**School microscope: product brief**

**Who and why**
- Secondary schools need a monocular light microscope for transparent slides. It is shared by 11 to 18 year olds and used away from mains sockets.
- Volume: 20,000 a year.

**Must work with what schools own**
- Objectives: RMS thread (20.32 mm, 36 per inch), 160 mm tube length, 33 mm parfocal height.
- Eyepieces: 23.2 mm.
- Slides: 76 x 26 x 1 mm, 0.17 mm cover glass.

**Seeing**
- 40x, 100x and 400x, within 10%. Changed without tools, with focus kept within 0.5 mm.
- Own light, dimmable, with at least four contrast settings.
- One hour at full brightness per charge, from 5 V through micro-B USB.

**Focusing**
- At least 30 mm of travel. It never sinks by itself and needs no more than 10 N at the control's rim.
- Final focus: no more than 0.2 mm per turn, over at least 1.5 mm.
- Survives being forced against its ends: 0.8 N·m on the main control, 0.3 N·m on the final one.

**Handling**
- Slide support at least 95 x 95 mm. The slide stays put at every viewing angle.
- A hand pressing 50 N on the middle of the support, instrument upright, causes no damage or lasting loss of focus.
- Viewing angle from upright to at least 40 degrees back, holding wherever it is left.
- Does not tip on a desk sloping 10 degrees.

**Size and surroundings**
- Footprint upright: 220 x 150 mm at most.
- Fits a 400 mm high cupboard at any focus setting.
- 2.6 kg at most.
- Dusty rooms, 10 to 35 °C, wiped with a damp cloth.

**Making**
- Our works and regular suppliers cover machining, gear cutting, grinding, forging, extrusion, sheet metal, welding, most kinds of casting, sintering, plastics and rubber, heat treatment, plating, painting, optics and electronics assembly.

---

## What the brief fixes

The optics set the height. The objective's shoulder stands 160 mm below the eyepiece seat, and the object 33 mm below the shoulder. Lamp, contrast control and slide support go under the object, which puts the support's top at 112 mm. With a 1 mm slide in focus, the eyepiece's top is at 112 + 1 + 33 + 160 + 11 = 317 mm.

At 400x the objective's aperture is 0.65, so the depth of focus is about 0.00055/0.65² = 0.0013 mm. That rules out focusing with one coarse drive.

The rough loads are 50 N on the slide support, and 0.8 and 0.3 N·m on controls already at their ends.

## What moves, and what stays still

| Choice | Kept | Alternative | Why it loses |
|---|---|---|---|
| Focusing | Tube moves, stage fixed | Stage moves | The drive's friction must hold 50 N: 50 x 3 mm pinion radius = 150 N·mm, or 9.1 N at the knob's rim before stage weight or margin. The limit is 10 N |
| Final focus | Screw and 4.5:1 lever | 0.5 mm pitch screw acting directly | 0.5 mm per turn against 0.2 mm allowed |
| Changing power | Turret, 62 mm across | Sliding bar | Three 21.7 mm barrels at 24 mm pitch make a 72 mm bar that sweeps 120 mm |
| Light | Lamp on the tilting arm | Lamp in the base | At 40 degrees the optical axis no longer points at the base |

An arm therefore carries stage, lamp and tube, and hinges on a horseshoe base.

## Coarse drive that does not sink

A 12-tooth pinion of module 0.5 drives a brass rack on the tube. The tube with its optics weighs about 5.3 N, which puts 5.3 x 3 = 16 N·mm on the pinion. Two spring washers of 66 N give 2 x 66 x 0.1 x 4.83 mm = 64 N·mm of greased friction. Raising takes (64 + 16)/16.4 = 4.9 N at the rim, lowering 2.9 N.

Travel is 37 mm. An adjustable stop screw ends it below, a screw head in a groove above. At 0.8 N·m the rack pushes with 800/3 = 267 N. The 2.5 mm stop plate spans 22.4 mm between its screws and has 6 mm of width left beside its hole: 267 x 22.4/4 / 6.25 mm³ = 239 MPa. It is therefore S355, not the DC01 of the top cover and lug.

Each 60 degree dovetail has a bronze gib with three set screws, which take up play and later wear.

## A ninth of a millimetre per turn

An M6 x 0.5 screw runs through the arm with a knob at each end. Its collar pushes the lever's 22.5 mm leg, and the 5 mm leg lifts the slide that carries the coarse drive and tube. Eighteen turns give 9 mm at the collar and 2 mm of lift, or 0.11 mm per turn. A return spring of about 9 N keeps the chain in contact.

## Three objectives on one axis

The turret's axis leans 21 degrees, and its three ports stand 120 degrees apart. A button on a 0.2 mm leaf spring drops into a vee notch and bears on both flanks, so the notch leaves the turret no play in rotation. The fixed dish covers the idle ports against dust.

The 40x lenses sit in a sprung cell that can retreat 2 mm if it touches a slide.

## Holding the slide and the tilt

Each clip's spring presses with about 6.9 N, 4.1 mm behind the edge on which the clip rocks. The toe, 48 mm ahead of it, gets 0.6 N. A slide weighs 0.05 N.

The hinge is squeezed by a 1010 N disc spring through nylon washers: 2 x 0.2 x 1010 x 8.7 mm = 3.5 N·m. The whole 22 N instrument acting 100 mm from the pivot would need 2.2 N·m. A stop screw in a curved groove limits the tilt to 0 and 45 degrees.

Two steel bars of about 0.1 kg each lie in the toes, 101 mm ahead of the rear feet, and add 0.2 N·m against tipping backwards.

## Light that follows the arm

The lamp plugs into the arm's tail on a 4 mm stem, and an O-ring clicks into the stem's groove when the lamp is on the axis. Pushed fully in, it stands 9.2 mm off. A buck-boost driver holds the LED at 0.65 W as the 300 mAh cell runs down. Without it the power would fall to about 0.5 W once the cell is down to 3.7 V. Its chip and coil sit across the board from the dimmer. The LED, charger and micro-B socket aren't in the model yet.

A disc with five holes of 17, 4, 2.8, 2 and 1.4 mm turns under the stage. The lamp's cone is only 5.7 mm wide there, so holes larger than that would differ little in the middle of the field.

## Materials and processes at 20,000 a year

| Pieces | Material | Process | What it asks of the shape |
|---|---|---|---|
| Base, stage, bracket | Aluminium A380 | Pressure die casting, seats machined, paint | Thin ribbed walls, draft, stock on seats |
| Arm | Aluminium A356 | Gravity die casting, ways milled, paint | Solid 28 mm section, parting in the middle plane |
| Turret dish, carrier | Zinc | Die casting, ports and bearings machined | Even conical walls |
| Slide | Aluminium 6061 | Sawn from extruded bar, milled | Open-ended dovetails |
| Rail, rack | Brass | Sawn, milled, rack hobbed | Constant sections |
| Pinion | Steel C10C | Headed, ground, hobbed | Journals below the tooth root |
| Tubes, eyepiece barrel and ring | Aluminium 6061 | Turned | Thread reliefs |
| Objective barrels, bushes, small nuts | Brass | Turned | Seats bored in one chucking |
| Lever | Sintered steel | Pressed, sintered | One flat profile |
| Clips, detent leaf | Stainless 301 strip | Stamped | One thickness |
| Posts, pivot bolt, lamp stem | Steel C10C | Cold-headed, threads rolled | Moderate heads |
| Coarse knobs | PA6-GF30 | Moulded | Cored, even walls |
| Fine knobs, disc, lamp shell | ABS | Moulded | Draft, even walls |
| Feet, grip rings | Rubber | Compression-moulded | Small undercuts only |

Lenses, cell, dimmer, lamp driver, washers, O-ring and standard screws are bought. The three 40x lenses are ground to order.

## Building from the tube outwards

1. Screw rail and rack to the tube. Add slide, gib, pinion, knobs, stop and lug.
2. Fit fine screw, lever and fine knobs to the arm. Lower the slide in, set its gib, then add return spring and cover.
3. Add turret, objectives, eyepiece, stage with its bracket, and lamp socket.
4. Glue the weights into the base, press in the feet, join the arm and set the hinge friction.
5. Build the lamp and plug it in.

## Check against the brief

- **Interfaces:** met. RMS ports, 160 mm tube length, 33 mm to the object, 23.23 mm eyepiece bore, 40x lenses set for a 0.17 mm cover glass.
- **Magnification:** to be tested. The 4x objective gives about 149/28 - 1 = 4.3. The 40x is estimated at 42. The 10x and the eyepiece's power have still to be worked out. The turret turns without tools: met.
- **Focus kept within 0.5 mm:** to be tested. A 1% error in the 4x lens's focal length moves its focus about 0.4 mm, and there is no shim to correct it. The barrels need one before release.
- **Light:** dimming, and charging from 5 V through micro-B: not shown until LED, charger and socket are drawn. One hour at full brightness: met. The driver holds 0.65 W as the cell runs down: 0.3 Ah x 3.7 V x 0.85 efficiency / 0.65 W = 1.45 h.
- **Four contrast settings:** met at 100x and 400x, missed at 40x. At the disc, 15 mm below the object, the lamp's cone is 2 x 0.19 x 15 = 5.7 mm wide. The 17 mm hole passes all of it, the 4 mm hole (4/5.7)² = 49% of its light, and the other three 24, 12 and 6%. At 40x the objective's 8 mm stop, 32 mm above the object, takes in only 8 x 15/32 = 3.75 mm of the cone. The two largest holes are therefore alike in the middle of the field, and the others pass 56, 28 and 14%, which still makes four settings. But light for the field's edge, 2.1 mm off the axis, crosses the disc 2.1 x 47/32 = 3.1 mm off centre and 1.9 mm to each side, so the 2 and 1.4 mm holes leave that edge black. A condenser with the disc at its focus must be added.
- **Coarse focus:** 37 mm of the 30 asked, 4.9 N of the 10 allowed, greased, with room for 27 N of gib friction at the rail, drag four times the weight's torque: met. Lowering feels light at 2.9 N.
- **Fine focus:** 0.11 mm per turn (limit 0.2) over 2 mm (1.5 asked): met.
- **Forced controls:** to be tested. The stop plate reaches 239 of S355's 355 MPa. In the fine drive, with a greased friction of 0.1 in thread and collar, 0.3 N·m pushes the collar with 300/(0.08 + 0.33 + 0.35 mm), or about 400 N, held by one set screw in a dimple. The pressure in the dimple and the press fits of nut and bush must be worked out first.
- **Stage:** about 114 x 104 mm flat, 95 x 95 asked: met.
- **50 N on the stage:** met. The moment of 50 x 50 = 2,500 N·mm gives about 40 MPa, of A380's 160 at yield, in the bracket's leg, counting only the full-thickness metal beside its counterbores. The hinge sees 50 x 64.5 mm = 3.2 N·m forwards, which its friction and the upright stop hold. The focus drive is not in the load path.
- **Slide stays put:** at 45 degrees it pulls 0.035 N, so the clips' 1.2 N need a friction of only 0.03: met.
- **Tilt:** 45 degrees, 40 asked, held by 3.5 N·m against 2.2: met.
- **Tipping:** to be tested. The estimate is a 13 degree slope at full tilt and lift, against 10.
- **Footprint:** 190 x 131 mm of 220 x 150: met.
- **Height:** with both focus drives fully up, 355 mm upright and 366 mm at most when tilted, of 400: met.
- **Mass:** about 2.25 kg of 2.6: met.
- **Dust and damp wiping:** to be tested. The lamp's windows are open, so its board needs a lacquer.
- **10 to 35 °C:** to be tested, with the grease stiffest at 10 °C.

There is no condenser. The lamp fills an aperture of about 0.19 of the 40x objective's 0.65, which costs resolution at 400x. The condenser that the contrast settings need must win it back too.

design.py (build123d, millimetres) builds the pieces and their assembly, and ends with product, the parts list, where each made piece names the folder of its shop programs. Its other words: bodies: what moves as one, the first standing still; joins: how the copies of a body hold; joints: a tree, each at 0 in the pose drawn; stops: copies that meet at the end of a range; couples: gears, screws, belts and cables; followers: pushed along until they touch; springs: their two ends; cables: drawn only; order: each copy with the way it comes from, and how far; show: about six seconds of the product at work; tube: a soft hose that may be pinched shut; limbs: a latch, tab or flap that bends as part of its piece; carries: the load of its use; yearly: how many are made in a year; spec: the ratings, loads, sizes and flows of such a product; turn: leaves its place by turning. Part 1 of 3:

FILE: design.py
"""Monocular student microscope, 40x to 400x, with a plug-in rechargeable lamp."""
from math import acos, atan2, cos, degrees, pi, radians, sin, sqrt, tan

from build123d import *

# The optical axis is z. Castings and bars are drawn where they stand, round pieces along their own z.

PLAY, TIGHT = 0.05, 0.03  # running fits and press fits, both on the shaft, in holes reamed H7
STOCK = 0.4  # left on cast faces that are machined
PITCH = {2: 0.4, 2.5: 0.45, 3: 0.5, 4: 0.7, 5: 0.8, 8: 1.25}
CLEAR = {2: 2.4, 2.5: 2.9, 3: 3.4, 4: 4.5}
WAVE_GAP = 0.7  # working height of the spring washers

# Base and tilt joint
FOOT_D, FOOT_H, PLUG_D, PLUG_L = 19, 3, 12, 6
FEET = [(x, side * y) for x, y in ((-35, 54), (115.5, 29)) for side in (-1, 1)]
TOE_X, HEEL_X, BASE_W, BASE_TOP, BASE_WALL = -45.5, 126.5, 131, 21, 4
BAY_X, BAY_R = 7, 42  # the horseshoe's opening
WEIGHT_X, WEIGHT_L, WEIGHT_W, WEIGHT_R = -23.5, 75, 13, 1.2  # a steel bar in each toe balances the tilted arm
PIVOT_X, PIVOT_Z, PIVOT_D = 64.5, 76, 8
UPRIGHT_R, UPRIGHT_FRONT, UPRIGHT_BACK, UPRIGHT_T = 12.8, 50, 109.5, 7.6
PIVOT_SEAT_Y, PIVOT_SEAT_D, PIVOT_HEAD_D, PIVOT_NUT_H = 22.5, 19, 18, 4.5
SPIGOT_D, SPIGOT_L = 13, 4  # the nut reaches into the upright
FRICTION_D, FRICTION_T, DISC_SPRING_H = 24, 2, 1
PAD_Y, PAD_STOCK, PAD_SEAT_D = 14.5, 1, 26  # the arm's faced pads for the friction washers
TILT, TILT_STOP_D, TILT_STOP_HEAD_D, TILT_STOP_R, TILT_STOP_ANGLE = 45, 5, 9.3, 15.5, 12
TILT_GROOVE_W, TILT_GROOVE_Y = 5.6, 11.5  # width and floor

# Arm
ARM_W, ARM_FRONT, ARM_TOP, ARM_CHIN, ARM_EDGE_R = 28, 33.5, 241.5, 168.5, 3
SEAT_X, SEAT_TOP, TAIL_X, TAIL_TOP, TAIL_BOTTOM = 50, 99.3, 44.5, 71, 22.5  # the bracket stands on the tail's milled top
ARM_BACK = [(51.5, ARM_TOP + STOCK), (63, 237.5), (89.7, 209.3), (112.6, 152), (112.1, 112.7), (89.7, 56.3), (58, TAIL_BOTTOM)]
ARM_THROAT = [(64, 98.4), (85.5, 116), (84.5, 154), (61, 170.7)]
DOVETAIL = 60
WAY_W, WAY_DEPTH = 17.4, 4  # the slide's dovetail in the arm
POCKET_W, POCKET_X, POCKET_Z, POCKET_R = 17, 51.5, (172.5, 220), 4.5  # room for the lever
WELL_X, WELL_TOP, CHIMNEY_W = 55, 192.5, 13.6  # room for the collar and the spring
COVER_T, COVER_W, COVER_FRONT, COVER_SCREW_X, COVER_SCREW_Y = 1.5, 25, 34.5, 44.5, 9.5
COVER_PATH = [(COVER_FRONT, ARM_TOP + COVER_T / 2), (55.6, ARM_TOP + COVER_T / 2), (59.6, 241.1)]
COVER_CORNERS = (1, 3)

# Fine focus: 18 turns of 0.5 mm through a lever of 4.5 to 1 lift the slide 2 mm
FINE_X, FINE_Z, FINE_D, FINE_PITCH, FINE_TURNS, FINE_SEAT_D = 46.5, 183, 6, 0.5, 18, 10
FINE_TRAVEL = FINE_TURNS * FINE_PITCH
FINE_END, FINE_GRIP_D, FINE_GRIP_L, FINE_THREAD = 38, 5, 9, (-27, -3)
FINE_BOSS_D, FINE_BOSS_L = 14, 8
COLLAR_D, COLLAR_W, COLLAR_Y, DIMPLE_R = 15, 4, 0.5, 2.3  # COLLAR_Y: the face that pushes the lever
LEVER_Y, LEVER_Z, LEVER_T, LEVER_LONG, LEVER_SHORT, LEVER_RISE = -2, 211, 5.8, 22.5, 5, 3.8
LEVER_PIN_D, LEVER_PIN_L, LEVER_BORE, LEVER_TOE_R, LEVER_NOSE_R = 4, 6, 4.1, 1.5, 2
PUSH_Z, PUSH_D, PUSH_FOOT_D, PUSH_FOOT_H, PUSH_L = LEVER_Z + LEVER_RISE + LEVER_NOSE_R, 4, 9, 1.5, 8
LUG_T, LUG_W, LUG_Z, LUG_SCREWS_Z = 2, 12, PUSH_Z + PUSH_FOOT_H, (229, 235.5)
RETURN_SPRING = dict(wire=0.8, outer=8, active_coils=9, free_length=29, fitted_length=ARM_TOP - LUG_Z - LUG_T)
FINE_KNOB_Y, FINE_KNOB_D, FINE_KNOB_GRIP_D, FINE_KNOB_L, FINE_KNOB_SKIRT = 19.5, 24, 15.5, 21, 7

# Coarse focus
SLIDE_FRONT, SLIDE_BOTTOM, SLIDE_TOP, SLIDE_CHAMFER = 18, 172.5, 239.5, 2
SLIDE_BACK = ARM_FRONT + WAY_DEPTH - 0.2
RAIL_X, RAIL_BACK, RAIL_W, RAIL_Z, RAIL_SCREWS_Z, RAIL_LAND = 17.2, 22.3, 15, (176, 257), (192, 240), 0.4
RACK_X, RACK_W, RACK_LAND_X, RACK_SCREWS_Z, RACK_GAPS = 21, 9, 23.6, (180, 252.8), range(-24, 17)
CHANNEL_W, CHANNEL_X, LIMIT_W, LIMIT_X = 9.6, 25.3, 5, 26.6  # room for the rack and its screw head
MODULE, TEETH, SHIFT, BACKLASH, PINION_W = 0.5, 12, 0.4, 0.04, 10
PINION_X, PINION_Z, PINION_D, PINION_SEAT_D, PINION_FLAT = 27.5, 222.8, 5, 8, 1.8
PITCH_X = PINION_X - MODULE * (TEETH / 2 + SHIFT)
LIFT = (-2, 35)
BUSH_D, BUSH_NECK_D, BUSH_L, BUSH_OUT, THRUST_T = 14, 12, 8, 7, 1
KNOB_D, KNOB_L, KNOB_RIM_W, KNOB_RIBS, KNOB_RECESS_D, KNOB_HUB_L = 32.5, 17, 9, 80, 11, 13
KNOB_FLAT_Z = 5  # where the bore's two flats begin
KNOB_Y = ARM_W / 2 + BUSH_OUT + WAVE_GAP + THRUST_T
KNOB_NUT_D, KNOB_NUT_H, PINION_END = 10, 4, KNOB_Y + KNOB_L + 0.3
PINION_FLAT_Y, PINION_HUB_Y = KNOB_Y + KNOB_FLAT_Z - 1, KNOB_Y + KNOB_HUB_L - 1.5  # both leave the nuts room to set the drag
STOP_X, STOP_D, STOP_HEAD_L, STOP_SHANK_L, LOCK_NUT_L, STOP_KNURL = 21.3, 6, 11.5, 14, 6, (0.15, 20)
STOP_PLATE_L, STOP_PLATE_W, STOP_PLATE_T, STOP_PLATE_SCREW = 8.5, 27, 2.5, (20.5, 11.2)

# Each dovetail has a gib on its far flank; three screws set it until the greased faces slide without play
GIB_T, GIB_W, GIB_ROOM, GIB_INSET, GIB_SCREW_L = 2.4, 3.6, 2.6, 1.9, 5  # GIB_INSET: from the groove's floor to the screws
GIB_SEAT_D, GIB_SEAT_L, GIB_TIP = 2.6, 0.75, 0.96  # a screw's drilled seat, and the depth of its tip
RAIL_GIB = dict(floor=RAIL_BACK, corner=RAIL_W / 2, ends=(174, 239), screws=(183, 209.5, 236))
SLIDE_GIB = dict(floor=ARM_FRONT + WAY_DEPTH, corner=WAY_W / 2 + WAY_DEPTH / tan(radians(DOVETAIL)) - GIB_ROOM, ends=(172, 241), screws=(174, 206.5, 239))

# Tubes and eyepiece: 160 mm tube length, 23.2 mm eyepiece seat, 33 mm parfocal height
SHOULDER_Z, TUBE_LENGTH = 148, 160
EYEPIECE_BORE, EYEPIECE_D = 23.23, 23.18  # ISO 10937: 23.2 F8 and h8
TUBE_D, TUBE_BORE, TUBE_Z, NECK_D, NECK_Z = 36, 25, (167.5, 259.5), 24, 165.3
TUBE_PITCH, TOP_THREAD, TOP_THREAD_L, NOSE_THREAD, NOSE_THREAD_L = 0.75, 30, 6, 18, 7
DRAW_D, FLANGE_D, FLANGE_H, COVE_D, COVE_H = 25, 39.5, 3.5, 27.5, 8
EYE_HEAD_H, EYE_RIM_D, EYE_RIM_H, EYE_BARREL_L, EYE_THREAD = 11, 27, 2.7, 25, 21
FIELD_LENS_Z, FIELD_STOP_Z, FIELD_STOP_D, EYE_LENS_Z, EYE_COLLAR_Z = -22, -12, 14.4, 4.6, -3.8  # 10x, 18 mm field
# Lenses: diameter, rim thickness, height of the crown above the rim; the doublets are one glass with a flat back
FIELD_LENS, COLLECTOR = (20, 1.6, 2.6), (24, 1.2, 4)
DOUBLET_20, DOUBLET_28 = (10, 3.4, 1.5), (10, 2.6, 1)
LENS_PLAY, LENS_LAND = 0.1, 0.5

# Objectives, measured from the shoulder; RMS thread 0.8 inch x 36, 55 degrees (ISO 8038)
RMS_D, RMS_PITCH, RMS_L = 20.32, 0.706, 4
RMS_ROOT_D = 19.35  # of the male thread, whose full-form insert tops the crest to 20.25
BARREL_D, BARREL_L, SLEEVE_D = 21.7, 11, 18.8
GRIP_SEAT_D, GRIP_D, GRIP_L, GRIP_STUDS, GRIP_ROWS = 17.6, 20, 7, 32, 5
BARRELS = {4: (-23.5, -13.5), 10: (-24.8, -14), 40: (-28.5, -18)}  # end of the sleeve, top of the grip
NOSE_10_D, NOSE_10_Z = 12, -26.8
LOCK_THREAD, LOCK_PITCH, LOCK_SKIRT_D, LOCK_SKIRT_Z, BARREL_BORE = 16, 0.5, 12.6, -10, 15.2
LENS_4_Z, LENS_10_Z = -0.8, (-25.4, -12.8)
# The 40x/0.65 is an Amici set for a 0.17 cover glass: two over-corrected doublets cancel the front lens's spherical and colour errors.
# Diameter, thickness and convex radius of each lens; a doublet is a flat-faced F2 flint cemented to an N-BK7 crown
FRONT_LENS, DOUBLET_12, REAR_DOUBLET = (3.8, 2.3, 2.1), (6, 3.8, 4.85), (7, 3.4, 8.2)
FLINT_T, CEMENTED_R, LENS_40_Z, APERTURE_40 = 0.8, (3.8, 5.3), (-32.27, -29.82, -25.22), 3.2  # LENS_40_Z: the flat faces
CELL_FIT, CENTRING_PLAY, CENTRING_HOLE = 0.02, 0.2, 1.5  # two seats are bored true; the rear doublet is pushed to centre through three holes
CELL_D, CELL_STEP_Z, CELL_NOSE_D, CELL_TIP_Z, CELL_TOP_Z, CELL_FLANGE_Z, CELL_PLAY = 14.4, -30.4, 10.5, -32.4, -12, -14, 0.03
CELL_SPRING = dict(wire=0.6, outer=14.8, active_coils=4, free_length=20, fitted_length=-CELL_TOP_Z)

# Turret, measured from the apex where its axis meets the optical axis
LEAN, APEX_Z = 21, 200.5
SEAM, CARRIER_R, CARRIER_RIM_R, CARRIER_RIM, CARRIER_HUB = -38.7, 31.2, 30, -41.8, (-52.9, -48)
PORT_FACE, PORT_PAD_D = APEX_Z - SHOULDER_Z, 22
CARRIER_CONES, DISH_CONES = (51.5, 47.5), (46.8, 43.8)  # under and upper face, along a port's axis
DISH_R, DISH_TOP, DISH_HUB = 29.6, -33.4, (-47.6, -41.5)
CLAMP_Z, CLAMP_FLANGE_D, CLAMP_FLANGE_H, CLAMP_HEX = 156.7, 21, 1.5, 13
AXLE_D, AXLE_L, AXLE_HEAD_D, AXLE_HEAD_H, AXLE_THREAD_L = 5, 6, 9, 2.4, 5.5
NOTCH_FLANK, NOTCH_ROOT_R, NOTCH_TOP = 40, 1.5, 6.5  # a vee: the button bears on both flanks, clear of edges and root
LEAF_X, LEAF_T, LEAF_W, LEAF_SCREW_Z, LEAF_SCREWS_Y = 15.2, 0.2, 12, 162.3, (-3, 3)
BUTTON_Z, BUTTON_D, BUTTON_H = 151, 3.5, 1.2
LEAF_PAD_Z, LEAF_SEAT_Z, LEAF_ROOM_X, LEAF_KNEE_Z, LEAF_ANGLE, LEAF_FLARE_Z = 153, 159.2, 14, 158.5, 3.5, 149
LEAF_ROOT_Z, LEAF_FREE = LEAF_SCREW_Z - 2, 4.5  # bent so many degrees further, it presses 3.4 N in a notch and 7 N on the rim

# Stage
STAGE_L, STAGE_W, STAGE_T, STAGE_Z, STAGE_WALL, STAGE_HOLE, STAGE_CORNER = 115, 105, 9.5, 112, 3.2, 20, 12
BRACKET_Z, BRACKET_T, BRACKET_FRONT, BRACKET_W = 100.5, 6, 10, 52
LEG_W, LEG_T, LEG_STOCK, LEG_SCREW_Y, LEG_SCREW_Z, GUSSET = 27, 6, 1, 5, 83, (19.5, 83.5)
LEG_SEAT_D, LEG_SEAT_X = 8, SEAT_X - 3.6  # counterbores
STAGE_SCREWS = [(x, y) for x in (14.5, 43.5) for y in (-20, 20)]
BOSS_X, BOSS_D, BOSS_Z, BOSS_SEAT_Z = 30, 8.4, 88, 89.5
POST_X, POST_Y, POST_D, POST_L, POST_HEAD_D, POST_HEAD_H, POST_THREAD_L = 39, 33, 4, 6.3, 8.2, 4, 5
CLIP_T, CLIP_W, CLIP_TOE_W, CLIP_HOLE, CLIP_LIFT = 0.5, 10, 6, 4.3, 10
CLIP_PATH = [(-56, 1.8), (-52, 0.21), (-22.5, 1.1), (-9, POST_L - CLIP_T / 2), (10, POST_L - CLIP_T / 2), (14.5, 7.1)]
CLIP_SPRING = dict(wire=0.7, outer=8, active_coils=2.5, free_length=9, fitted_length=POST_L - CLIP_T)
DISC_X, DISC_D, DISC_Z, DISC_T, DISC_RIM_H, DISC_HUB_D, DISC_AXLE_Z = -26, 75, 100.2, 2.4, 4, 19, 101.7
APERTURES = (17, 4, 2.8, 2, 1.4)  # the lamp's cone is 5.7 wide here
DETENT_R, BALL_D, DIMPLE_D, DETENT_TOP = 14.5, 3, 2, 109
BALL_Z = DISC_Z + sqrt(BALL_D**2 - DIMPLE_D**2) / 2
BALL_SPRING = dict(wire=0.4, outer=2.8, active_coils=7, free_length=8.4, fitted_length=round(DETENT_TOP - BALL_Z - 1.1, 1))

# Lamp, measured from its own axis; it stands pushed in, and clicks into place on the optical axis when drawn out by LAMP_X
LAMP_X, LAMP_R, LAMP_Z, LAMP_WALL, LAMP_DRAFT = 8.3, 21.8, (16.6, 56.7), 1.6, 1.3
LAMP_INSIDE_R, LAMP_RING_D, LAMP_RING_H, LAMP_STEPS_Z = 19.3, 33.5, 2, (23, 32.5)
LAMP_FLUTES = [(90, 11), (270, 11), *[(angle, 0.8) for angle in (36, 144, 216, 324)]]  # angle, width
STEM_Z, STEM_D, STEM_FLATS, STEM_X = 35.7, 4, (18.1, 21.1), (11.3, 52.5)
STEM_WASHER_T, STEM_HEX, STEM_HEX_D, STEM_HEX_L = 0.8, 7, 8.2, 3.2
SOCKET_RING_D, SOCKET_RING_L, STEM_HOLE_D, STEM_HOLE_L = 6.3, 2, 4.2, 18  # an O-ring 4 x 1.5 grips the stem
STEM_GROOVE_X, STEM_GROOVE_D, STEM_GROOVE_W = TAIL_X - SOCKET_RING_L / 2, 3.6, 1.6  # the ring is squeezed 10 % in it and 23 % beside it
SOCKET_T, SOCKET_W, SOCKET_Z, SOCKET_BOSS_D, SOCKET_BOSS_X, SOCKET_SCREWS_Z = 2.8, 18, (23, 70.8), 9.5, 34.3, (44.2, 66)
BOARD_Z, BOARD_T, BOARD_D, BOARD_SCREW_R, BOARD_SCREW_ANGLE = 27.4, 1.6, 35.6, 14.3, 35
DIMMER_R, DIMMER_D, DIMMER_ANGLE, USB_ANGLE, USB_EDGE = 13.5, 18, 90, 156, 17.1  # USB_EDGE: the board's flat under the socket
WINDOWS = [(DIMMER_ANGLE, 18, 30.6, 34.2), (USB_ANGLE, 15, 26, 34.6)]  # angle, width, sill, top; for the wheel, and a USB micro-B plug and the charge lights
DRIVER_AT, DRIVER_SIZE = (-2.5, -11), (3, 3, 0.8)  # the lamp driver's chip and coil, across the board from the dimmer
COIL_AT, COIL_SIZE = (3, -11), (4, 4, 2)
CELL_LEADS, CELL_PADS = [(-7.8, 10.4), (-5, 12.8), (-9.4, 9)], [(8.2, -12.6), (11, -10.2), (-2.6, -6.1)]  # plus, minus, thermistor

X, Y, Z = Vector(1, 0, 0), Vector(0, 1, 0), Vector(0, 0, 1)
UP, DOWN = (Align.CENTER, Align.CENTER, Align.MIN), (Align.CENTER, Align.CENTER, Align.MAX)
CUT = Mode.SUBTRACT


def outline(*corners):
    """A face through corners (u, v); a third number rounds that corner, or chamfers it if negative."""
    clockwise = sum((b[0] - a[0]) * (b[1] + a[1]) for a, b in zip(corners, corners[1:] + corners[:1])) > 0
    with BuildSketch() as face:
        Polygon(*[c[:2] for c in (corners[::-1] if clockwise else corners)], align=None)
        for u, v, size in (c for c in corners if len(c) == 3):
            corner = face.vertices().sort_by_distance((u, v, 0))[0]
            fillet(corner, size) if size > 0 else chamfer(corner, -size)
    return face.face()


def half_section(*corners):
    """The section of a round piece about z, from corners (diameter, z)."""
    return Plane.XZ * outline(*[(d / 2, *rest) for d, *rest in corners])


def turned(*corners):
    """The round body of that section."""
    return revolve(half_section(*corners), Axis.Z, mode=Mode.PRIVATE)


def other_side(*corners):
    """The mirror images across u of corners (u, v), in reverse order."""
    return [(u, -v, *rest) for u, v, *rest in corners[::-1]]


def both_sides(*corners):
    return [*corners, *other_side(*corners)]


def polar(r, angle):
    return r * cos(radians(angle)), r * sin(radians(angle))


def ribbed(d, depth, count):
    return outline(*[polar(d / 2 - depth * (k % 2), 180 * k / count) for k in range(2 * count)])


def strip(path, thickness, radius):
    """The side view of a bent strip, along its middle line."""
    with BuildSketch(Plane.XZ) as side:
        with BuildLine():
            FilletPolyline(*path, radius=radius + thickness / 2)
        trace(line_width=thickness)
    return side.sketch


def facing(way, *points):
    """Places on a face whose outward normal is way."""
    return [Plane(p, z_dir=way).location for p in points]


def tapped(d, depth):
    """A blind tapped hole below z = 0, with its deeper core hole."""
    core, end = d - PITCH[d], -depth - 2 * PITCH[d]
    return turned((0, 0), (d, 0), (d, -depth), (core, -depth), (core, end), (0, end - 0.3 * core))


def flank(depth):
    return depth / tan(radians(DOVETAIL))


def gib_seats(gib, y=None):
    """Where the gib's screws meet its back, or a side face at y."""
    return [(gib["floor"] - GIB_INSET, y or gib["corner"] - flank(GIB_INSET) + GIB_T, z) for z in gib["screws"]]


# ---------------------------------------------------------------- stand
TILT_STOP = (PIVOT_X + polar(TILT_STOP_R, TILT_STOP_ANGLE)[1], PIVOT_Z - polar(TILT_STOP_R, TILT_STOP_ANGLE)[0])
CHEEK_Y, CHEEK_Z = PAD_Y + FRICTION_T, 53  # the uprights' faced inner sides
TILT_SCREW_Y = CHEEK_Y + UPRIGHT_T - 0.1


def base_plan(inset=0):
    half, bay = BASE_W / 2 - inset, BAY_R + inset
    toe, heel = TOE_X + inset, HEEL_X - inset
    return outline(*both_sides((heel, 37.5 - 0.6 * inset, 13 - inset), (80 - 0.3 * inset, half, 110 - inset), (toe, half, 11 - inset),
                               (toe, bay, 11 - inset), (BAY_X + bay, bay, bay - 1)))

def upright():
    reach = Vector(UPRIGHT_BACK - PIVOT_X, BASE_TOP - PIVOT_Z)
    slope = degrees(atan2(reach.Y, reach.X) + acos(UPRIGHT_R / reach.length))
    top, inner = PIVOT_Z + UPRIGHT_R, CHEEK_Y - 0.3
    with BuildPart() as cheek:
        with BuildSketch(Plane.XZ.offset(-ARM_W / 2)):
            with BuildLine():
                crown = CenterArc((PIVOT_X, PIVOT_Z), UPRIGHT_R, slope, 178.2 - slope)
                Polyline(crown @ 1, (UPRIGHT_FRONT, BASE_TOP), (UPRIGHT_BACK, BASE_TOP), crown @ 0)
            make_face()
        extrude(amount=-2 * UPRIGHT_T)
        extrude(Plane.YZ * outline((inner - 1, BASE_TOP), (inner + UPRIGHT_T + 1, BASE_TOP), (inner + UPRIGHT_T, top + 1), (inner, top + 1)),
                HEEL_X, X, mode=Mode.INTERSECT)
        fillet([e for e in cheek.faces().sort_by(Axis.Y)[-1].edges() if e.center().Z > BASE_TOP + 1], 1.5)
        root = inner + UPRIGHT_T + 1
        with BuildSketch(Plane.YZ.offset(UPRIGHT_FRONT + 1.6)):  # blend into the base
            with BuildLine():
                blend = RadiusArc((root - 0.1, BASE_TOP + 2.5), (root + 2.5, BASE_TOP), -2.9)
                Polyline(blend @ 1, (root - 0.1, BASE_TOP), blend @ 0)
            make_face()
        extrude(amount=UPRIGHT_BACK - UPRIGHT_FRONT - 5, dir=X)
    return cheek.part

def base_casting():
    ceiling, toe, heel = BASE_TOP - BASE_WALL, FEET[0][0], FEET[-1][0]
    with BuildPart() as base:
        extrude(Pos(Z=FOOT_H) * base_plan(), BASE_TOP - FOOT_H, taper=1.5)
        fillet(base.faces().sort_by(Axis.Z)[-1].edges(), 2.5)
        with BuildSketch(Plane.XY.offset(FOOT_H)):  # hollow underside between the feet's pads
            add(base_plan(BASE_WALL))
            for side in (-1, 1):
                add(outline((TOE_X, 0), (toe + 9, 0), (toe + 9, side * BASE_W), (TOE_X, side * BASE_W)), mode=CUT)
                add(outline((heel - 9, side * 20, 4), (HEEL_X, side * 20), (HEEL_X, side * 50), (heel, side * 50), (heel - 9, side * 34, 4)), mode=CUT)
        extrude(amount=ceiling - FOOT_H, taper=2.5, mode=CUT)
        fillet(base.edges().filter_by_position(Axis.Z, ceiling - 0.1, ceiling + 0.1), 1.5)
        with BuildSketch(Plane.XY.offset(ceiling)):  # ribs
            with Locations((72, 0)):
                Rectangle(3.6, 120)
        extrude(amount=-11, taper=2.5)
        with BuildSketch(Plane.XY.offset(ceiling)):
            with Locations((87.5, 0)):
                Rectangle(73, 3.6)
        extrude(amount=-10, taper=2.5)
        with Locations(*[(x, y, FOOT_H) for x, y in FEET]):
            Cone(PLUG_D / 2 - 0.3, PLUG_D / 2 - 1, ceiling - FOOT_H, align=UP, mode=CUT)
        add(upright())
        add(upright().mirror(Plane.XZ))
    return base.part


def make_base():
    with BuildPart() as base:
        add(base_casting())
        with Locations((PIVOT_X, 0, CHEEK_Z)):
            Box(80, 2 * CHEEK_Y, 40, align=UP, mode=CUT)
        for side, bore in ((-1, SPIGOT_D), (1, PIVOT_D)):
            with Locations(facing(Y * side, (PIVOT_X, side * PIVOT_SEAT_Y, PIVOT_Z))):
                Cylinder(PIVOT_SEAT_D / 2, UPRIGHT_T, align=UP, mode=CUT)
                Hole(bore / 2, UPRIGHT_T)
        with Locations(facing(-Y, (TILT_STOP[0], -TILT_SCREW_Y, TILT_STOP[1]))):
            CounterSinkHole(TILT_STOP_D / 2, TILT_STOP_HEAD_D / 2, UPRIGHT_T + 1, 90)
        with Locations(*[(x, y, FOOT_H) for x, y in FEET]):
            Hole(PLUG_D / 2, PLUG_L + 2)
    return base.part


def make_weight():
    with BuildPart() as weight:
        with BuildSketch(Plane.YZ):
            RectangleRounded(WEIGHT_W, WEIGHT_W, WEIGHT_R)
        extrude(amount=WEIGHT_L)
    return weight.part


def make_foot():
    with BuildPart() as foot:
        revolve(half_section((0, 0), (FOOT_D, 0, 1.2), (FOOT_D, FOOT_H), (PLUG_D + 0.5, FOOT_H),
                             (PLUG_D + 0.5, FOOT_H + PLUG_L, -0.8), (0, FOOT_H + PLUG_L)), Axis.Z)  # plug
    return foot.part


PIVOT_L = 2 * PIVOT_SEAT_Y + DISC_SPRING_H + PIVOT_NUT_H + 1.5
PIVOT_THREAD_L, PIVOT_HEAD_H = 12.5, 3


def make_pivot_bolt():
    with BuildPart() as bolt:
        revolve(half_section((0, PIVOT_HEAD_H), (PIVOT_HEAD_D, PIVOT_HEAD_H, 1.2), (PIVOT_HEAD_D, 0), (PIVOT_D - 0.1, 0), (PIVOT_D - 0.1, PIVOT_THREAD_L - PIVOT_L),
                             (PIVOT_D, PIVOT_THREAD_L - PIVOT_L), (PIVOT_D, -PIVOT_L, 2), (0, -PIVOT_L)), Axis.Z)
        with Locations((0, 0, PIVOT_HEAD_H)):
            Box(PIVOT_HEAD_D + 2, 1.6, 1.4, align=DOWN, mode=CUT)  # slot
    return bolt.part


PIVOT_NUT_PINS, KNOB_NUT_PINS = (2.5, 6.2, 2), (1.4, 3.5, 1.4)  # spanner holes: diameter, radius, depth


def two_hole_nut(d, height, thread, pins, *spigot):
    with BuildPart() as nut:
        revolve(half_section(*(spigot or [(thread, 0)]), (d, 0, -0.2), (d, height, d / 20), (thread, height, -thread / 16)), Axis.Z)
        with Locations((0, 0, height)), PolarLocations(pins[1], 2):
            Hole(pins[0] / 2, pins[2])
    return nut.part


def make_pivot_nut():
    return two_hole_nut(PIVOT_HEAD_D, PIVOT_NUT_H, PIVOT_D, PIVOT_NUT_PINS, (PIVOT_D, -SPIGOT_L), (SPIGOT_D - PLAY, -SPIGOT_L, -0.3), (SPIGOT_D - PLAY, 0))


def arm_casting():
    """Solid, so it is poured in a gravity die; the front faces, the tops and the pads carry stock."""
    front, seat, tail = (x - 3 * STOCK for x in (ARM_FRONT, SEAT_X, TAIL_X))
    ledge = TAIL_TOP + 3 * STOCK
    with BuildPart() as arm:
        with BuildSketch(Plane.XZ):
            with BuildLine():
                for start, points in (((front, ARM_TOP + STOCK), ARM_BACK), ((seat, SEAT_TOP), [*ARM_THROAT, (front, ARM_CHIN)])):
                    edge = Line(start, points[0])
                    for point in points[1:]:
                        edge = TangentArc(edge @ 1, point, tangent=edge % 1)
                Line((front, ARM_CHIN), (front, ARM_TOP + STOCK))
                Polyline(ARM_BACK[-1], (tail, TAIL_BOTTOM), (tail, ledge), (seat, ledge), (seat, SEAT_TOP))
            make_face()
        extrude(amount=ARM_W / 2, taper=1.5)
        rim = arm.faces().sort_by(Axis.Y)[0].edges()
        fillet([e for e in rim if e.geom_type != GeomType.LINE or e.center().Z > TAIL_TOP + 9 and abs(e.tangent_at().X) > 0.5], ARM_EDGE_R)
        side, pad = Plane.XZ.offset(ARM_W / 2), PAD_Y + PAD_STOCK - ARM_W / 2
        with BuildSketch(side):  # brings the stop groove close to the upright
            SlotArc(tilt_groove(), TILT_GROOVE_W + 4.4)
        extrude(amount=pad, taper=3)
        with Locations(facing(-Y, (PIVOT_X, -ARM_W / 2, PIVOT_Z))):
            Cone(FRICTION_D / 2 + 0.3, FRICTION_D / 2 + 0.2, pad, align=UP)
        mirror(about=Plane.XZ)
    return arm.part


def tilt_groove():
    """Middle line of the stop groove: its ends stop the screw's tip at 0 and at TILT."""
    short = degrees((TILT_GROOVE_W - TILT_STOP_D) / 2 / TILT_STOP_R)
    return Edge.make_circle(TILT_STOP_R, Plane((PIVOT_X, PIVOT_Z, 0)), TILT_STOP_ANGLE - 90 + short, TILT_STOP_ANGLE - 90 + TILT - short)


def make_arm():
    with BuildPart() as arm:
        add(arm_casting())
        for x, low, high in ((ARM_FRONT, ARM_CHIN - 5, ARM_TOP + 5), (SEAT_X, TAIL_TOP, SEAT_TOP + 5), (TAIL_X, 0, TAIL_TOP + 5)):
            with Locations((x - 10, 0, low)):
                Box(20, 2 * ARM_W, high - low, align=UP, mode=CUT)
        split(bisect_by=Plane.XY.offset(ARM_TOP), keep=Keep.BOTTOM)
        way = outline(*both_sides((ARM_FRONT, WAY_W / 2), (ARM_FRONT + WAY_DEPTH, WAY_W / 2 + flank(WAY_DEPTH))))
        extrude(Pos(Z=ARM_TOP) * way, ARM_TOP - ARM_CHIN + 2, -Z, mode=CUT)
        for floor, width, low, high in ((POCKET_X, POCKET_W, *POCKET_Z), (WELL_X, POCKET_W, POCKET_Z[0], WELL_TOP), (POCKET_X, CHIMNEY_W, LEVER_Z, ARM_TOP + 10)):
            with BuildSketch(Plane.YZ.offset(floor)), Locations((0, (low + high) / 2)):
                RectangleRounded(width, high - low, POCKET_R)
            extrude(amount=ARM_FRONT - floor, mode=CUT)
        with BuildSketch(Plane.XZ.offset(TILT_GROOVE_Y)):
            SlotArc(tilt_groove(), TILT_GROOVE_W)
        extrude(amount=5, mode=CUT)
        for side in (-1, 1):
            with Locations(facing(Y * side, (PIVOT_X, side * PAD_Y, PIVOT_Z))):
                Cylinder(PAD_SEAT_D / 2, 2 * PAD_STOCK, align=UP, mode=CUT)
        for x, z, d in ((PIVOT_X, PIVOT_Z, PIVOT_D), (FINE_X, FINE_Z, FINE_SEAT_D)):
            with Locations(facing(Y, (x, 0, z))):
                Hole(d / 2, ARM_W)
        with Locations(facing(-X, (POCKET_X, LEVER_Y, LEVER_Z))):
            add(tapped(3, 9), mode=CUT)
        with Locations(facing(-X, *[(SEAT_X, y, LEG_SCREW_Z) for y in (-LEG_SCREW_Y, LEG_SCREW_Y)])):
            add(tapped(4, 7.5), mode=CUT)
        with Locations(facing(-X, *[(TAIL_X, 0, z) for z in SOCKET_SCREWS_Z])):
            add(tapped(2.5, 7), mode=CUT)
        with Locations(facing(-X, (TAIL_X, 0, STEM_Z))):
            Hole(STEM_HOLE_D / 2, STEM_HOLE_L)
        with Locations(*[(COVER_SCREW_X, y, ARM_TOP) for y in (-COVER_SCREW_Y, COVER_SCREW_Y)]):
            add(tapped(2, 5.5), mode=CUT)
        with Locations(facing(Y, *gib_seats(SLIDE_GIB, ARM_W / 2))):
            Hole(2.5 / 2, GIB_SCREW_L + 1)
    return arm.part


def make_top_cover():
    with BuildPart() as cover:
        extrude(strip(COVER_PATH, COVER_T, 6), COVER_W / 2, both=True)
        for end in (0, -1):
            fillet(cover.edges().filter_by(lambda e: abs(e.length - COVER_T) < 0.01).group_by(Axis.X)[end], COVER_CORNERS[end])
        with Locations(*[(COVER_SCREW_X, y, ARM_TOP) for y in (-COVER_SCREW_Y, COVER_SCREW_Y)]):
            Hole(CLEAR[2] / 2)
    return cover.part


# ---------------------------------------------------------------- fine focus
def make_fine_screw():
    """M6 x 0.5 at one end, a journal at the other, knurls for the knobs, a dimple for the collar's screw"""
    neck, journal = FINE_END - FINE_GRIP_L, FINE_D - PLAY
    with BuildPart() as screw:
        revolve(half_section((0, -FINE_END), (FINE_GRIP_D, -FINE_END, -0.5), (FINE_GRIP_D, FINE_THREAD[0]), (FINE_D, FINE_THREAD[0], -0.3), (FINE_D, FINE_THREAD[1]),
                             (journal, FINE_THREAD[1]), (journal, neck, -0.3), (FINE_GRIP_D, neck), (FINE_GRIP_D, FINE_END, -0.5), (0, FINE_END)), Axis.Z)
        with Locations(facing(-X, (-DIMPLE_R, 0, COLLAR_Y - COLLAR_W / 2))):
            Cylinder(2.6 / 2, 2, align=UP, mode=CUT)
    return screw.part


def fine_bearing(inner_end, nose_d):
    """Pressed into the arm up to its boss; the inner end stops the collar"""
    seat, wall, end = FINE_SEAT_D + TIGHT, (POCKET_W - ARM_W) / 2, inner_end - ARM_W / 2
    with BuildPart() as bearing:
        revolve(half_section((FINE_D, end), (nose_d, end), (nose_d, wall), (seat, wall, -0.4), (seat, 0), (FINE_BOSS_D, 0),
                             (FINE_BOSS_D, FINE_BOSS_L, -0.5), (FINE_D, FINE_BOSS_L)), Axis.Z)
    return bearing.part


def make_fine_nut():
    return fine_bearing(COLLAR_W - COLLAR_Y + FINE_TRAVEL / 2, 8)


def make_fine_bush():
    return fine_bearing(COLLAR_Y + FINE_TRAVEL / 2, 7.8)


def make_collar():
    with BuildPart() as collar:
        revolve(half_section((FINE_D, 0), (COLLAR_D, 0, -0.2), (COLLAR_D, COLLAR_W, -0.2), (FINE_D, COLLAR_W)), Axis.Z)
        with Locations(facing(-X, (-COLLAR_D / 2, 0, COLLAR_W / 2))):
            Hole(2.5 / 2, COLLAR_D / 2)
    return collar.part


LEVER_TOE = (COLLAR_Y + LEVER_TOE_R - LEVER_Y, -LEVER_LONG)


def lever_outline():
    with BuildSketch() as lever:
        for end, radius in ((LEVER_TOE, LEVER_TOE_R), ((LEVER_SHORT, LEVER_RISE), LEVER_NOSE_R)):
            with Locations(end):
                Circle(radius)
        Circle(LEVER_PIN_D)
        add(outline((0.5, 0), (LEVER_TOE[0] - 0.9, LEVER_TOE[1]), (LEVER_TOE[0] + LEVER_TOE_R, LEVER_TOE[1]),
                    (LEVER_SHORT + LEVER_NOSE_R, LEVER_RISE), (LEVER_SHORT, LEVER_RISE + 1), (1, 3)))
    return lever.face()


def make_lever():
    with BuildPart() as lever:
        extrude(lever_outline(), LEVER_T, Z)
        Hole(LEVER_BORE / 2)
    return lever.part


LUG_PATH = [(SLIDE_BACK + LUG_T / 2, LUG_SCREWS_Z[1] + 4), (SLIDE_BACK + LUG_T / 2, LUG_Z + LUG_T / 2), (FINE_X + 4.5, LUG_Z + LUG_T / 2)]


def make_lug():
    with BuildPart() as lug:
        extrude(strip(LUG_PATH, LUG_T, 1), LUG_W / 2, both=True)
        fillet(lug.faces().sort_by(Axis.X)[-1].edges().filter_by(Axis.Z) + lug.faces().sort_by(Axis.Z)[-1].edges().filter_by(Axis.X), 2)
        with Locations((FINE_X, 0, LUG_Z)):
            Hole(PUSH_D / 2)
        with Locations(facing(X, *[(SLIDE_BACK, 0, z) for z in LUG_SCREWS_Z])):
            Hole(CLEAR[3] / 2)
    return lug.part


def make_push_pin():
    """Its foot lies between lever and lug, its shank guides the return spring"""
    with BuildPart() as pin:
        revolve(half_section((0, 0), (PUSH_FOOT_D, 0, 0.3), (PUSH_FOOT_D, PUSH_FOOT_H), (PUSH_D - 0.1, PUSH_FOOT_H), (PUSH_D - 0.1, PUSH_L, -0.4), (0, PUSH_L)), Axis.Z)
    return pin.part


FINE_KNOB_BORE = (FINE_END - FINE_GRIP_L + 2 - FINE_KNOB_Y, FINE_END - FINE_KNOB_Y)


def make_fine_knob():
    shoulder, (mouth, floor) = FINE_KNOB_SKIRT + 4, FINE_KNOB_BORE
    with BuildPart() as knob:
        revolve(half_section((0, 0), (FINE_KNOB_D, 0), (FINE_KNOB_D - 0.4, FINE_KNOB_SKIRT, 1), (FINE_KNOB_GRIP_D + 0.4, shoulder), (0, shoulder)), Axis.Z)
        extrude(Pos(Z=shoulder) * ribbed(FINE_KNOB_GRIP_D + 0.2, 0.35, 40), FINE_KNOB_L - shoulder, taper=0.6)
        with Locations((0, 0, FINE_KNOB_L)):
            Cone(6.5, 6.8, 0.5, align=DOWN, mode=CUT)
        revolve(half_section((0, 0), (FINE_KNOB_D - 3.4, 0), (FINE_KNOB_D - 3.8, FINE_KNOB_SKIRT - 0.8, 1), (12.5, shoulder - 0.8), (12.2, floor, 0.6), (8.3, floor, 0.6),
                             (8.1, mouth), (FINE_GRIP_D - 0.07, mouth), (FINE_GRIP_D - 0.07, floor), (0, floor)), Axis.Z, mode=CUT)  # inside
    return knob.part


# ---------------------------------------------------------------- coarse focus
LIMIT_Z = RACK_SCREWS_Z[0] + LIFT[1] + (4.5 - LIMIT_W) / 2  # the rack's cap screw ends the lift here


def slide_section(stock=0):
    """stock: what the extruded bar has on its dovetails."""
    floor, shoulder = RAIL_BACK - stock / 2, ARM_FRONT + stock / 2

    def half(room):
        groove, way = RAIL_W / 2 + room - stock, WAY_W / 2 - room + stock
        return [(CHANNEL_X, CHANNEL_W / 2), (floor, CHANNEL_W / 2), (floor, groove - flank(stock / 2)), (SLIDE_FRONT, groove - flank(RAIL_BACK - SLIDE_FRONT)),
                (SLIDE_FRONT, ARM_W / 2, -SLIDE_CHAMFER), (shoulder, ARM_W / 2), (shoulder, way + flank(stock / 2)), (SLIDE_BACK, way + flank(SLIDE_BACK - ARM_FRONT))]

    return half(GIB_ROOM) + other_side(*half(0))


def make_slide():
    with BuildPart() as slide:
        extrude(Pos(Z=SLIDE_BOTTOM) * outline(*slide_section()), SLIDE_TOP - SLIDE_BOTTOM, Z)
        with BuildSketch(Plane.YZ.offset(LIMIT_X)):
            SlotArc(Edge.make_line((0, SLIDE_BOTTOM), (0, LIMIT_Z)), LIMIT_W)
        extrude(amount=CHANNEL_X - LIMIT_X, mode=CUT)
        with Locations(facing(Y, (PINION_X, 0, PINION_Z))):
            Hole(PINION_SEAT_D / 2)
        with Locations(facing(X, *[(SLIDE_BACK, 0, z) for z in LUG_SCREWS_Z])):
            add(tapped(3, 7), mode=CUT)
        with Locations(facing(-Z, *[(STOP_PLATE_SCREW[0], side * STOP_PLATE_SCREW[1], SLIDE_BOTTOM) for side in (-1, 1)])):
            add(tapped(2, 5.5), mode=CUT)
        with Locations(facing(Y, *gib_seats(RAIL_GIB, ARM_W / 2))):
            Hole(2.5 / 2, GIB_SCREW_L + 1)
    return slide.part


def gib_section(gib):
    x, y, z = gib_seats(gib)[0]
    return [(x + u, y + flank(u) - t) for u, t in ((-GIB_W / 2, GIB_T), (GIB_W / 2, GIB_T), (GIB_W / 2, 0), (-GIB_W / 2, 0))]


def gib_strip(gib):
    low, high = gib["ends"]
    with BuildPart() as bar:
        extrude(Pos(Z=low) * outline(*gib_section(gib)), high - low, Z)
        with Locations(facing(Y, *gib_seats(gib))):
            add(turned((0, 1), (GIB_SEAT_D, 1), (GIB_SEAT_D, -GIB_SEAT_L), (0, -GIB_SEAT_L - 0.3 * GIB_SEAT_D)), mode=CUT)
    return bar.part


def make_rail_gib():
    return gib_strip(RAIL_GIB)


def make_slide_gib():
    return gib_strip(SLIDE_GIB)


def make_rail():
    edge = RAIL_W / 2 - flank(RAIL_LAND)
    with BuildPart() as rail:
        section = both_sides((RAIL_X, RAIL_W / 2 - flank(RAIL_BACK - RAIL_X)), (RAIL_BACK - RAIL_LAND, edge), (RAIL_BACK, edge),
                             (RAIL_BACK, RACK_W / 2 + PLAY), (RACK_X, RACK_W / 2 + PLAY))
        extrude(Pos(Z=RAIL_Z[0]) * outline(*section), RAIL_Z[1] - RAIL_Z[0], Z)
        with Locations(facing(X, *[(RACK_X, 0, z) for z in RAIL_SCREWS_Z])):
            add(turned((0, 2), (10.8, 2), (CLEAR[3], -1.7), (CLEAR[3], -5), (0, -5)), mode=CUT)  # countersunk
        with Locations(facing(X, *[(RACK_X, 0, z) for z in RACK_SCREWS_Z])):
            Hole(2.5 / 2)
    return rail.part


RACK_TEETH_Z = (PINION_Z + (RACK_GAPS[0] - 0.5) * pi * MODULE, PINION_Z + (RACK_GAPS[-1] + 0.5) * pi * MODULE)

def make_rack():
    half, slope = (pi * MODULE / 2 + BACKLASH) / 2, tan(radians(20)) * MODULE
    with BuildPart() as rack:
        for (low, high), face in ((RAIL_Z, RACK_LAND_X), (RACK_TEETH_Z, PITCH_X + MODULE)):
            with Locations(((RACK_X + face) / 2, 0, low)):
                Box(face - RACK_X, RACK_W, high - low, align=UP)
        with BuildSketch(Plane.XZ), Locations(*[(PITCH_X, PINION_Z + k * pi * MODULE) for k in RACK_GAPS]):
            add(outline(*both_sides((MODULE, half + slope), (-1.25 * MODULE, half - 1.25 * slope))))
        extrude(amount=RACK_W, both=True, mode=CUT)
        with Locations(facing(X, (RACK_LAND_X, 0, RACK_SCREWS_Z[0]))):
            Hole(CLEAR[2.5] / 2)
        with Locations(facing(X, (RACK_LAND_X, 0, RACK_SCREWS_Z[1]))):
            CounterSinkHole(CLEAR[2.5] / 2, 2.85, counter_sink_angle=90)
    return rack.part


PINION_TIP_D = MODULE * (TEETH + 2 + 2 * SHIFT)

def pinion_outline():
    """Involute teeth, 20 degrees."""
    base, tip, root = MODULE * TEETH / 2 * cos(radians(20)), PINION_TIP_D / 2, PINION_TIP_D / 2 - 2.25 * MODULE
    involute = lambda a: tan(a) - a
    half = lambda r: degrees((pi / 2 + 2 * SHIFT * tan(radians(20)) - BACKLASH / MODULE) / TEETH + involute(radians(20)) - involute(acos(base / r)))
    with BuildSketch() as gear:
        with BuildLine():
            for k in range(TEETH):
                at = 360 * k / TEETH
                for side in (-1, 1):
                    ThreePointArc(*[polar(r, at + side * half(r)) for r in (base, (base + tip) / 2, tip)])
                    Line(polar(root, at + side * half(base)), polar(base, at + side * half(base)))
                CenterArc((0, 0), tip, at - half(tip), 2 * half(tip))
                CenterArc((0, 0), root, at + half(base), 360 / TEETH - 2 * half(base))
        make_face()
    return gear.face()


def pinion_blank():
    journal, hub = PINION_D - PLAY, PINION_HUB_Y
    end = [(PINION_TIP_D, PINION_W / 2), (journal, PINION_W / 2), (journal, hub), (3.6, hub), (3.6, hub + PITCH[4]), (4, hub + PITCH[4]), (4, PINION_END, -0.4), (0, PINION_END)]
    return turned(*both_sides(*end))


def make_pinion():
    with BuildPart() as pinion:
        add(pinion_blank())
        extrude(pinion_outline(), PINION_END, both=True, mode=Mode.INTERSECT)
        with Locations(*[(side * (PINION_FLAT + 2), 0, end * (PINION_FLAT_Y + KNOB_L / 2)) for side in (-1, 1) for end in (-1, 1)]):
            Box(4, 2 * PINION_D, KNOB_L, mode=CUT)  # flats for the knobs
    return pinion.part


def make_pinion_bush():
    seat = PINION_SEAT_D + TIGHT
    with BuildPart() as bush:
        revolve(half_section((PINION_D, -BUSH_L), (seat, -BUSH_L, -0.4), (seat, 0), (BUSH_NECK_D, 0), (BUSH_NECK_D, 1), (BUSH_D, 1),
                             (BUSH_D, BUSH_OUT, -0.4), (PINION_D, BUSH_OUT)), Axis.Z)
    return bush.part


def make_coarse_knob():
    rim, web = KNOB_L - KNOB_RIM_W, KNOB_L - 2.8
    with BuildPart() as knob:
        extrude(Pos(Z=rim) * ribbed(KNOB_D + 0.2, 0.35, KNOB_RIBS), KNOB_RIM_W - 1, taper=0.6)
        revolve(half_section((0, rim), (KNOB_D + 0.3, rim), (KNOB_D + 0.25, rim + 1.3), (KNOB_D - 1, rim + 1.3), (KNOB_D - 1.2, KNOB_L, 0.9), (0, KNOB_L)), Axis.Z)
        revolve(half_section((0, KNOB_L), (KNOB_D - 4, KNOB_L), (KNOB_D - 5.5, KNOB_L - 0.7), (KNOB_RECESS_D + 0.2, KNOB_L - 0.7),
                             (KNOB_RECESS_D, KNOB_HUB_L), (0, KNOB_HUB_L)), Axis.Z, mode=CUT)
        revolve(half_section((0, rim), (KNOB_D - 5, rim), (KNOB_D - 5.4, web, 1), (15, web, 0.6), (14.8, web - 3), (0, web - 3)), Axis.Z, mode=CUT)
        Cone(5, 5.2, web - 3, align=UP)  # hub and hollow back
        Cone(PINION_D / 2 + 0.12, PINION_D / 2 + 0.05, KNOB_FLAT_Z, align=UP, mode=CUT)
        with BuildSketch():
            Circle(PINION_D / 2 + 0.03)
            Rectangle(2 * PINION_FLAT + 0.1, 2 * PINION_D, mode=Mode.INTERSECT)
        extrude(amount=KNOB_L, mode=CUT)
    return knob.part


def make_knob_nut():
    return two_hole_nut(KNOB_NUT_D, KNOB_NUT_H, 4, KNOB_NUT_PINS)


STOP_PLATE_PLAN = [(SLIDE_FRONT, STOP_PLATE_W / 2, 2), (SLIDE_FRONT + STOP_PLATE_L, STOP_PLATE_W / 2, 2)]


def make_stop_plate():
    with BuildPart() as plate:
        extrude(outline(*both_sides(*STOP_PLATE_PLAN)), STOP_PLATE_T, Z)
        with Locations((STOP_X, 0)):
            Hole(2.5 / 2)
        with Locations(*both_sides(STOP_PLATE_SCREW)):
            Hole(CLEAR[2] / 2)
    return plate.part


def make_stop_screw():
    """M2.5, with a knurled head."""
    with BuildPart() as screw:
        revolve(half_section((0, -STOP_HEAD_L), (STOP_D, -STOP_HEAD_L, 2), (STOP_D, 0, -0.3), (2.5, 0), (2.5, STOP_SHANK_L, -0.3), (0, STOP_SHANK_L)), Axis.Z)
        extrude(ribbed(STOP_D, *STOP_KNURL), STOP_SHANK_L, both=True, mode=Mode.INTERSECT)
    return screw.part


def make_lock_nut():
    with BuildPart() as nut:
        revolve(half_section((2.5, 0), (STOP_D, 0, -0.3), (STOP_D, LOCK_NUT_L, -0.3), (2.5, LOCK_NUT_L)), Axis.Z)
        extrude(ribbed(STOP_D, *STOP_KNURL), LOCK_NUT_L, Z, mode=Mode.INTERSECT)
    return nut.part


# ---------------------------------------------------------------- tubes and eyepiece
def body_tube_blank():
    low, top = TUBE_Z
    nose, relief = NECK_Z + NOSE_THREAD_L + 2, top - TOP_THREAD_L - 0.5
    return turned((NOSE_THREAD, NECK_Z), (NECK_D, NECK_Z), (NECK_D, low), (TUBE_D, low, -0.4), (TUBE_D, top, -0.2), (TOP_THREAD, top), (TOP_THREAD, relief),
                  (TOP_THREAD + 0.4, relief), (TOP_THREAD + 0.4, relief - 2), (TUBE_BORE, relief - 2), (TUBE_BORE, nose), (NOSE_THREAD, nose))


def make_body_tube():
    with BuildPart() as tube:
        add(body_tube_blank())
        split(bisect_by=Plane.YZ.offset(RAIL_X), keep=Keep.BOTTOM)
        with Locations(facing(X, *[(RAIL_X, 0, z) for z in RAIL_SCREWS_Z])):
            Hole(3 / 2, RAIL_X)
    return tube.part


DRAW_L = SHOULDER_Z + TUBE_LENGTH - TUBE_Z[1]


def make_eyepiece_tube():
    with BuildPart() as tube:
        revolve(half_section((EYEPIECE_BORE, -TOP_THREAD_L), (TOP_THREAD, -TOP_THREAD_L, -0.5), (TOP_THREAD, -1.5), (TOP_THREAD - 1.2, -1.5), (TOP_THREAD - 1.2, 0),
                             (FLANGE_D, 0, -0.3), (FLANGE_D, FLANGE_H, 0.8), (COVE_D + 2.5, FLANGE_H + 0.8, 2.5), (COVE_D, COVE_H, 0.5), (DRAW_D, COVE_H),
                             (DRAW_D, DRAW_L, -0.2), (EYEPIECE_BORE, DRAW_L)), Axis.Z)
    return tube.part


def seat(lens):
    return lens[0] + LENS_PLAY


def window(lens):
    return lens[0] - 2 * LENS_LAND


def ground(d, thickness, radius):
    """Diameter, rim and crown of a lens with one flat face."""
    crown = radius - sqrt(radius**2 - d * d / 4)
    return d, thickness - crown, crown


def touch(lens, bore=None):
    """How far from its back the lens's crown meets a ring of that bore."""
    d, rim, crown = lens
    radius = (d * d / 4 + crown * crown) / (2 * crown)
    return round(rim + crown - radius + sqrt(radius**2 - (bore or window(lens)) ** 2 / 4), 2)


EYE_RING_BORE = FIELD_LENS[0] - 2
FIELD_BACK_Z = FIELD_LENS_Z + touch(FIELD_LENS, EYE_RING_BORE)


def make_eyepiece_barrel():
    rim, eye = EYE_HEAD_H - EYE_RIM_H, EYE_LENS_Z + touch(DOUBLET_20)
    with BuildPart() as barrel:
        revolve(half_section((EYE_THREAD, -EYE_BARREL_L), (EYEPIECE_D, -EYE_BARREL_L, -0.3), (EYEPIECE_D, 0), (DRAW_D, 0, -0.2), (DRAW_D, rim),
                             (EYE_RIM_D, rim, -0.3), (EYE_RIM_D, EYE_HEAD_H, 0.8), (window(DOUBLET_20), EYE_HEAD_H, -1.5), (window(DOUBLET_20), eye),
                             (seat(DOUBLET_20), eye), (seat(DOUBLET_20), EYE_LENS_Z + 0.3), (seat(FIELD_LENS), EYE_LENS_Z + 0.3),
                             (seat(FIELD_LENS), FIELD_LENS_Z + 1.4), (EYE_THREAD + 0.1, FIELD_LENS_Z + 1.4), (EYE_THREAD + 0.1, FIELD_LENS_Z + 0.5), (EYE_THREAD, FIELD_LENS_Z + 0.5)), Axis.Z)
    return barrel.part


def make_eyepiece_spacer():
    """Holds the lenses apart and carries the field stop"""
    low, d = FIELD_BACK_Z, FIELD_LENS[0] - LENS_PLAY
    with BuildPart() as spacer:
        revolve(half_section((window(FIELD_LENS), low), (d, low), (d - 0.2, FIELD_STOP_Z + 1.2), (FIELD_STOP_D + 2.6, FIELD_STOP_Z + 1.2, 0.4), (FIELD_STOP_D + 2.2, EYE_LENS_Z),
                             (window(DOUBLET_20), EYE_LENS_Z), (window(DOUBLET_20), EYE_LENS_Z - 1.2), (FIELD_STOP_D - 0.4, EYE_LENS_Z - 1.2, 0.4),
                             (FIELD_STOP_D, FIELD_STOP_Z), (d - 2.6, FIELD_STOP_Z, 0.4), (d - 2.3, low + 0.8)), Axis.Z)
    return spacer.part


def make_eyepiece_ring():
    """M21 x 0.5, with a knurled collar"""
    collar, bore = EYE_COLLAR_Z, EYE_RING_BORE
    with BuildPart() as ring:
        revolve(half_section((bore, 0), (EYE_THREAD, 0, -0.3), (EYE_THREAD, collar + 1.3), (EYE_THREAD - 0.8, collar + 1.3), (EYE_THREAD - 0.8, collar),
                             (EYE_THREAD + 1.6, collar), (EYE_THREAD + 1.6, collar - 2.5, -0.3), (bore, collar - 2.5)), Axis.Z)
    return ring.part


# ---------------------------------------------------------------- turret and objectives
def cone_point(r, t):
    """The corner (diameter, height) at radius r of the cone that is square to each port at t from the apex."""
    return 2 * r, (r * sin(radians(LEAN)) - t) / cos(radians(LEAN))


TURRET = Pos(Z=APEX_Z) * Rot(Y=LEAN)
PORTS = [Rot(Z=angle) * Rot(Y=-LEAN) for angle in (0, -120, 120)]  # 40x, 10x, 4x
DISH_RIM_D = 2 * (DISH_R - (DISH_TOP - SEAM) * tan(radians(LEAN + 2)))
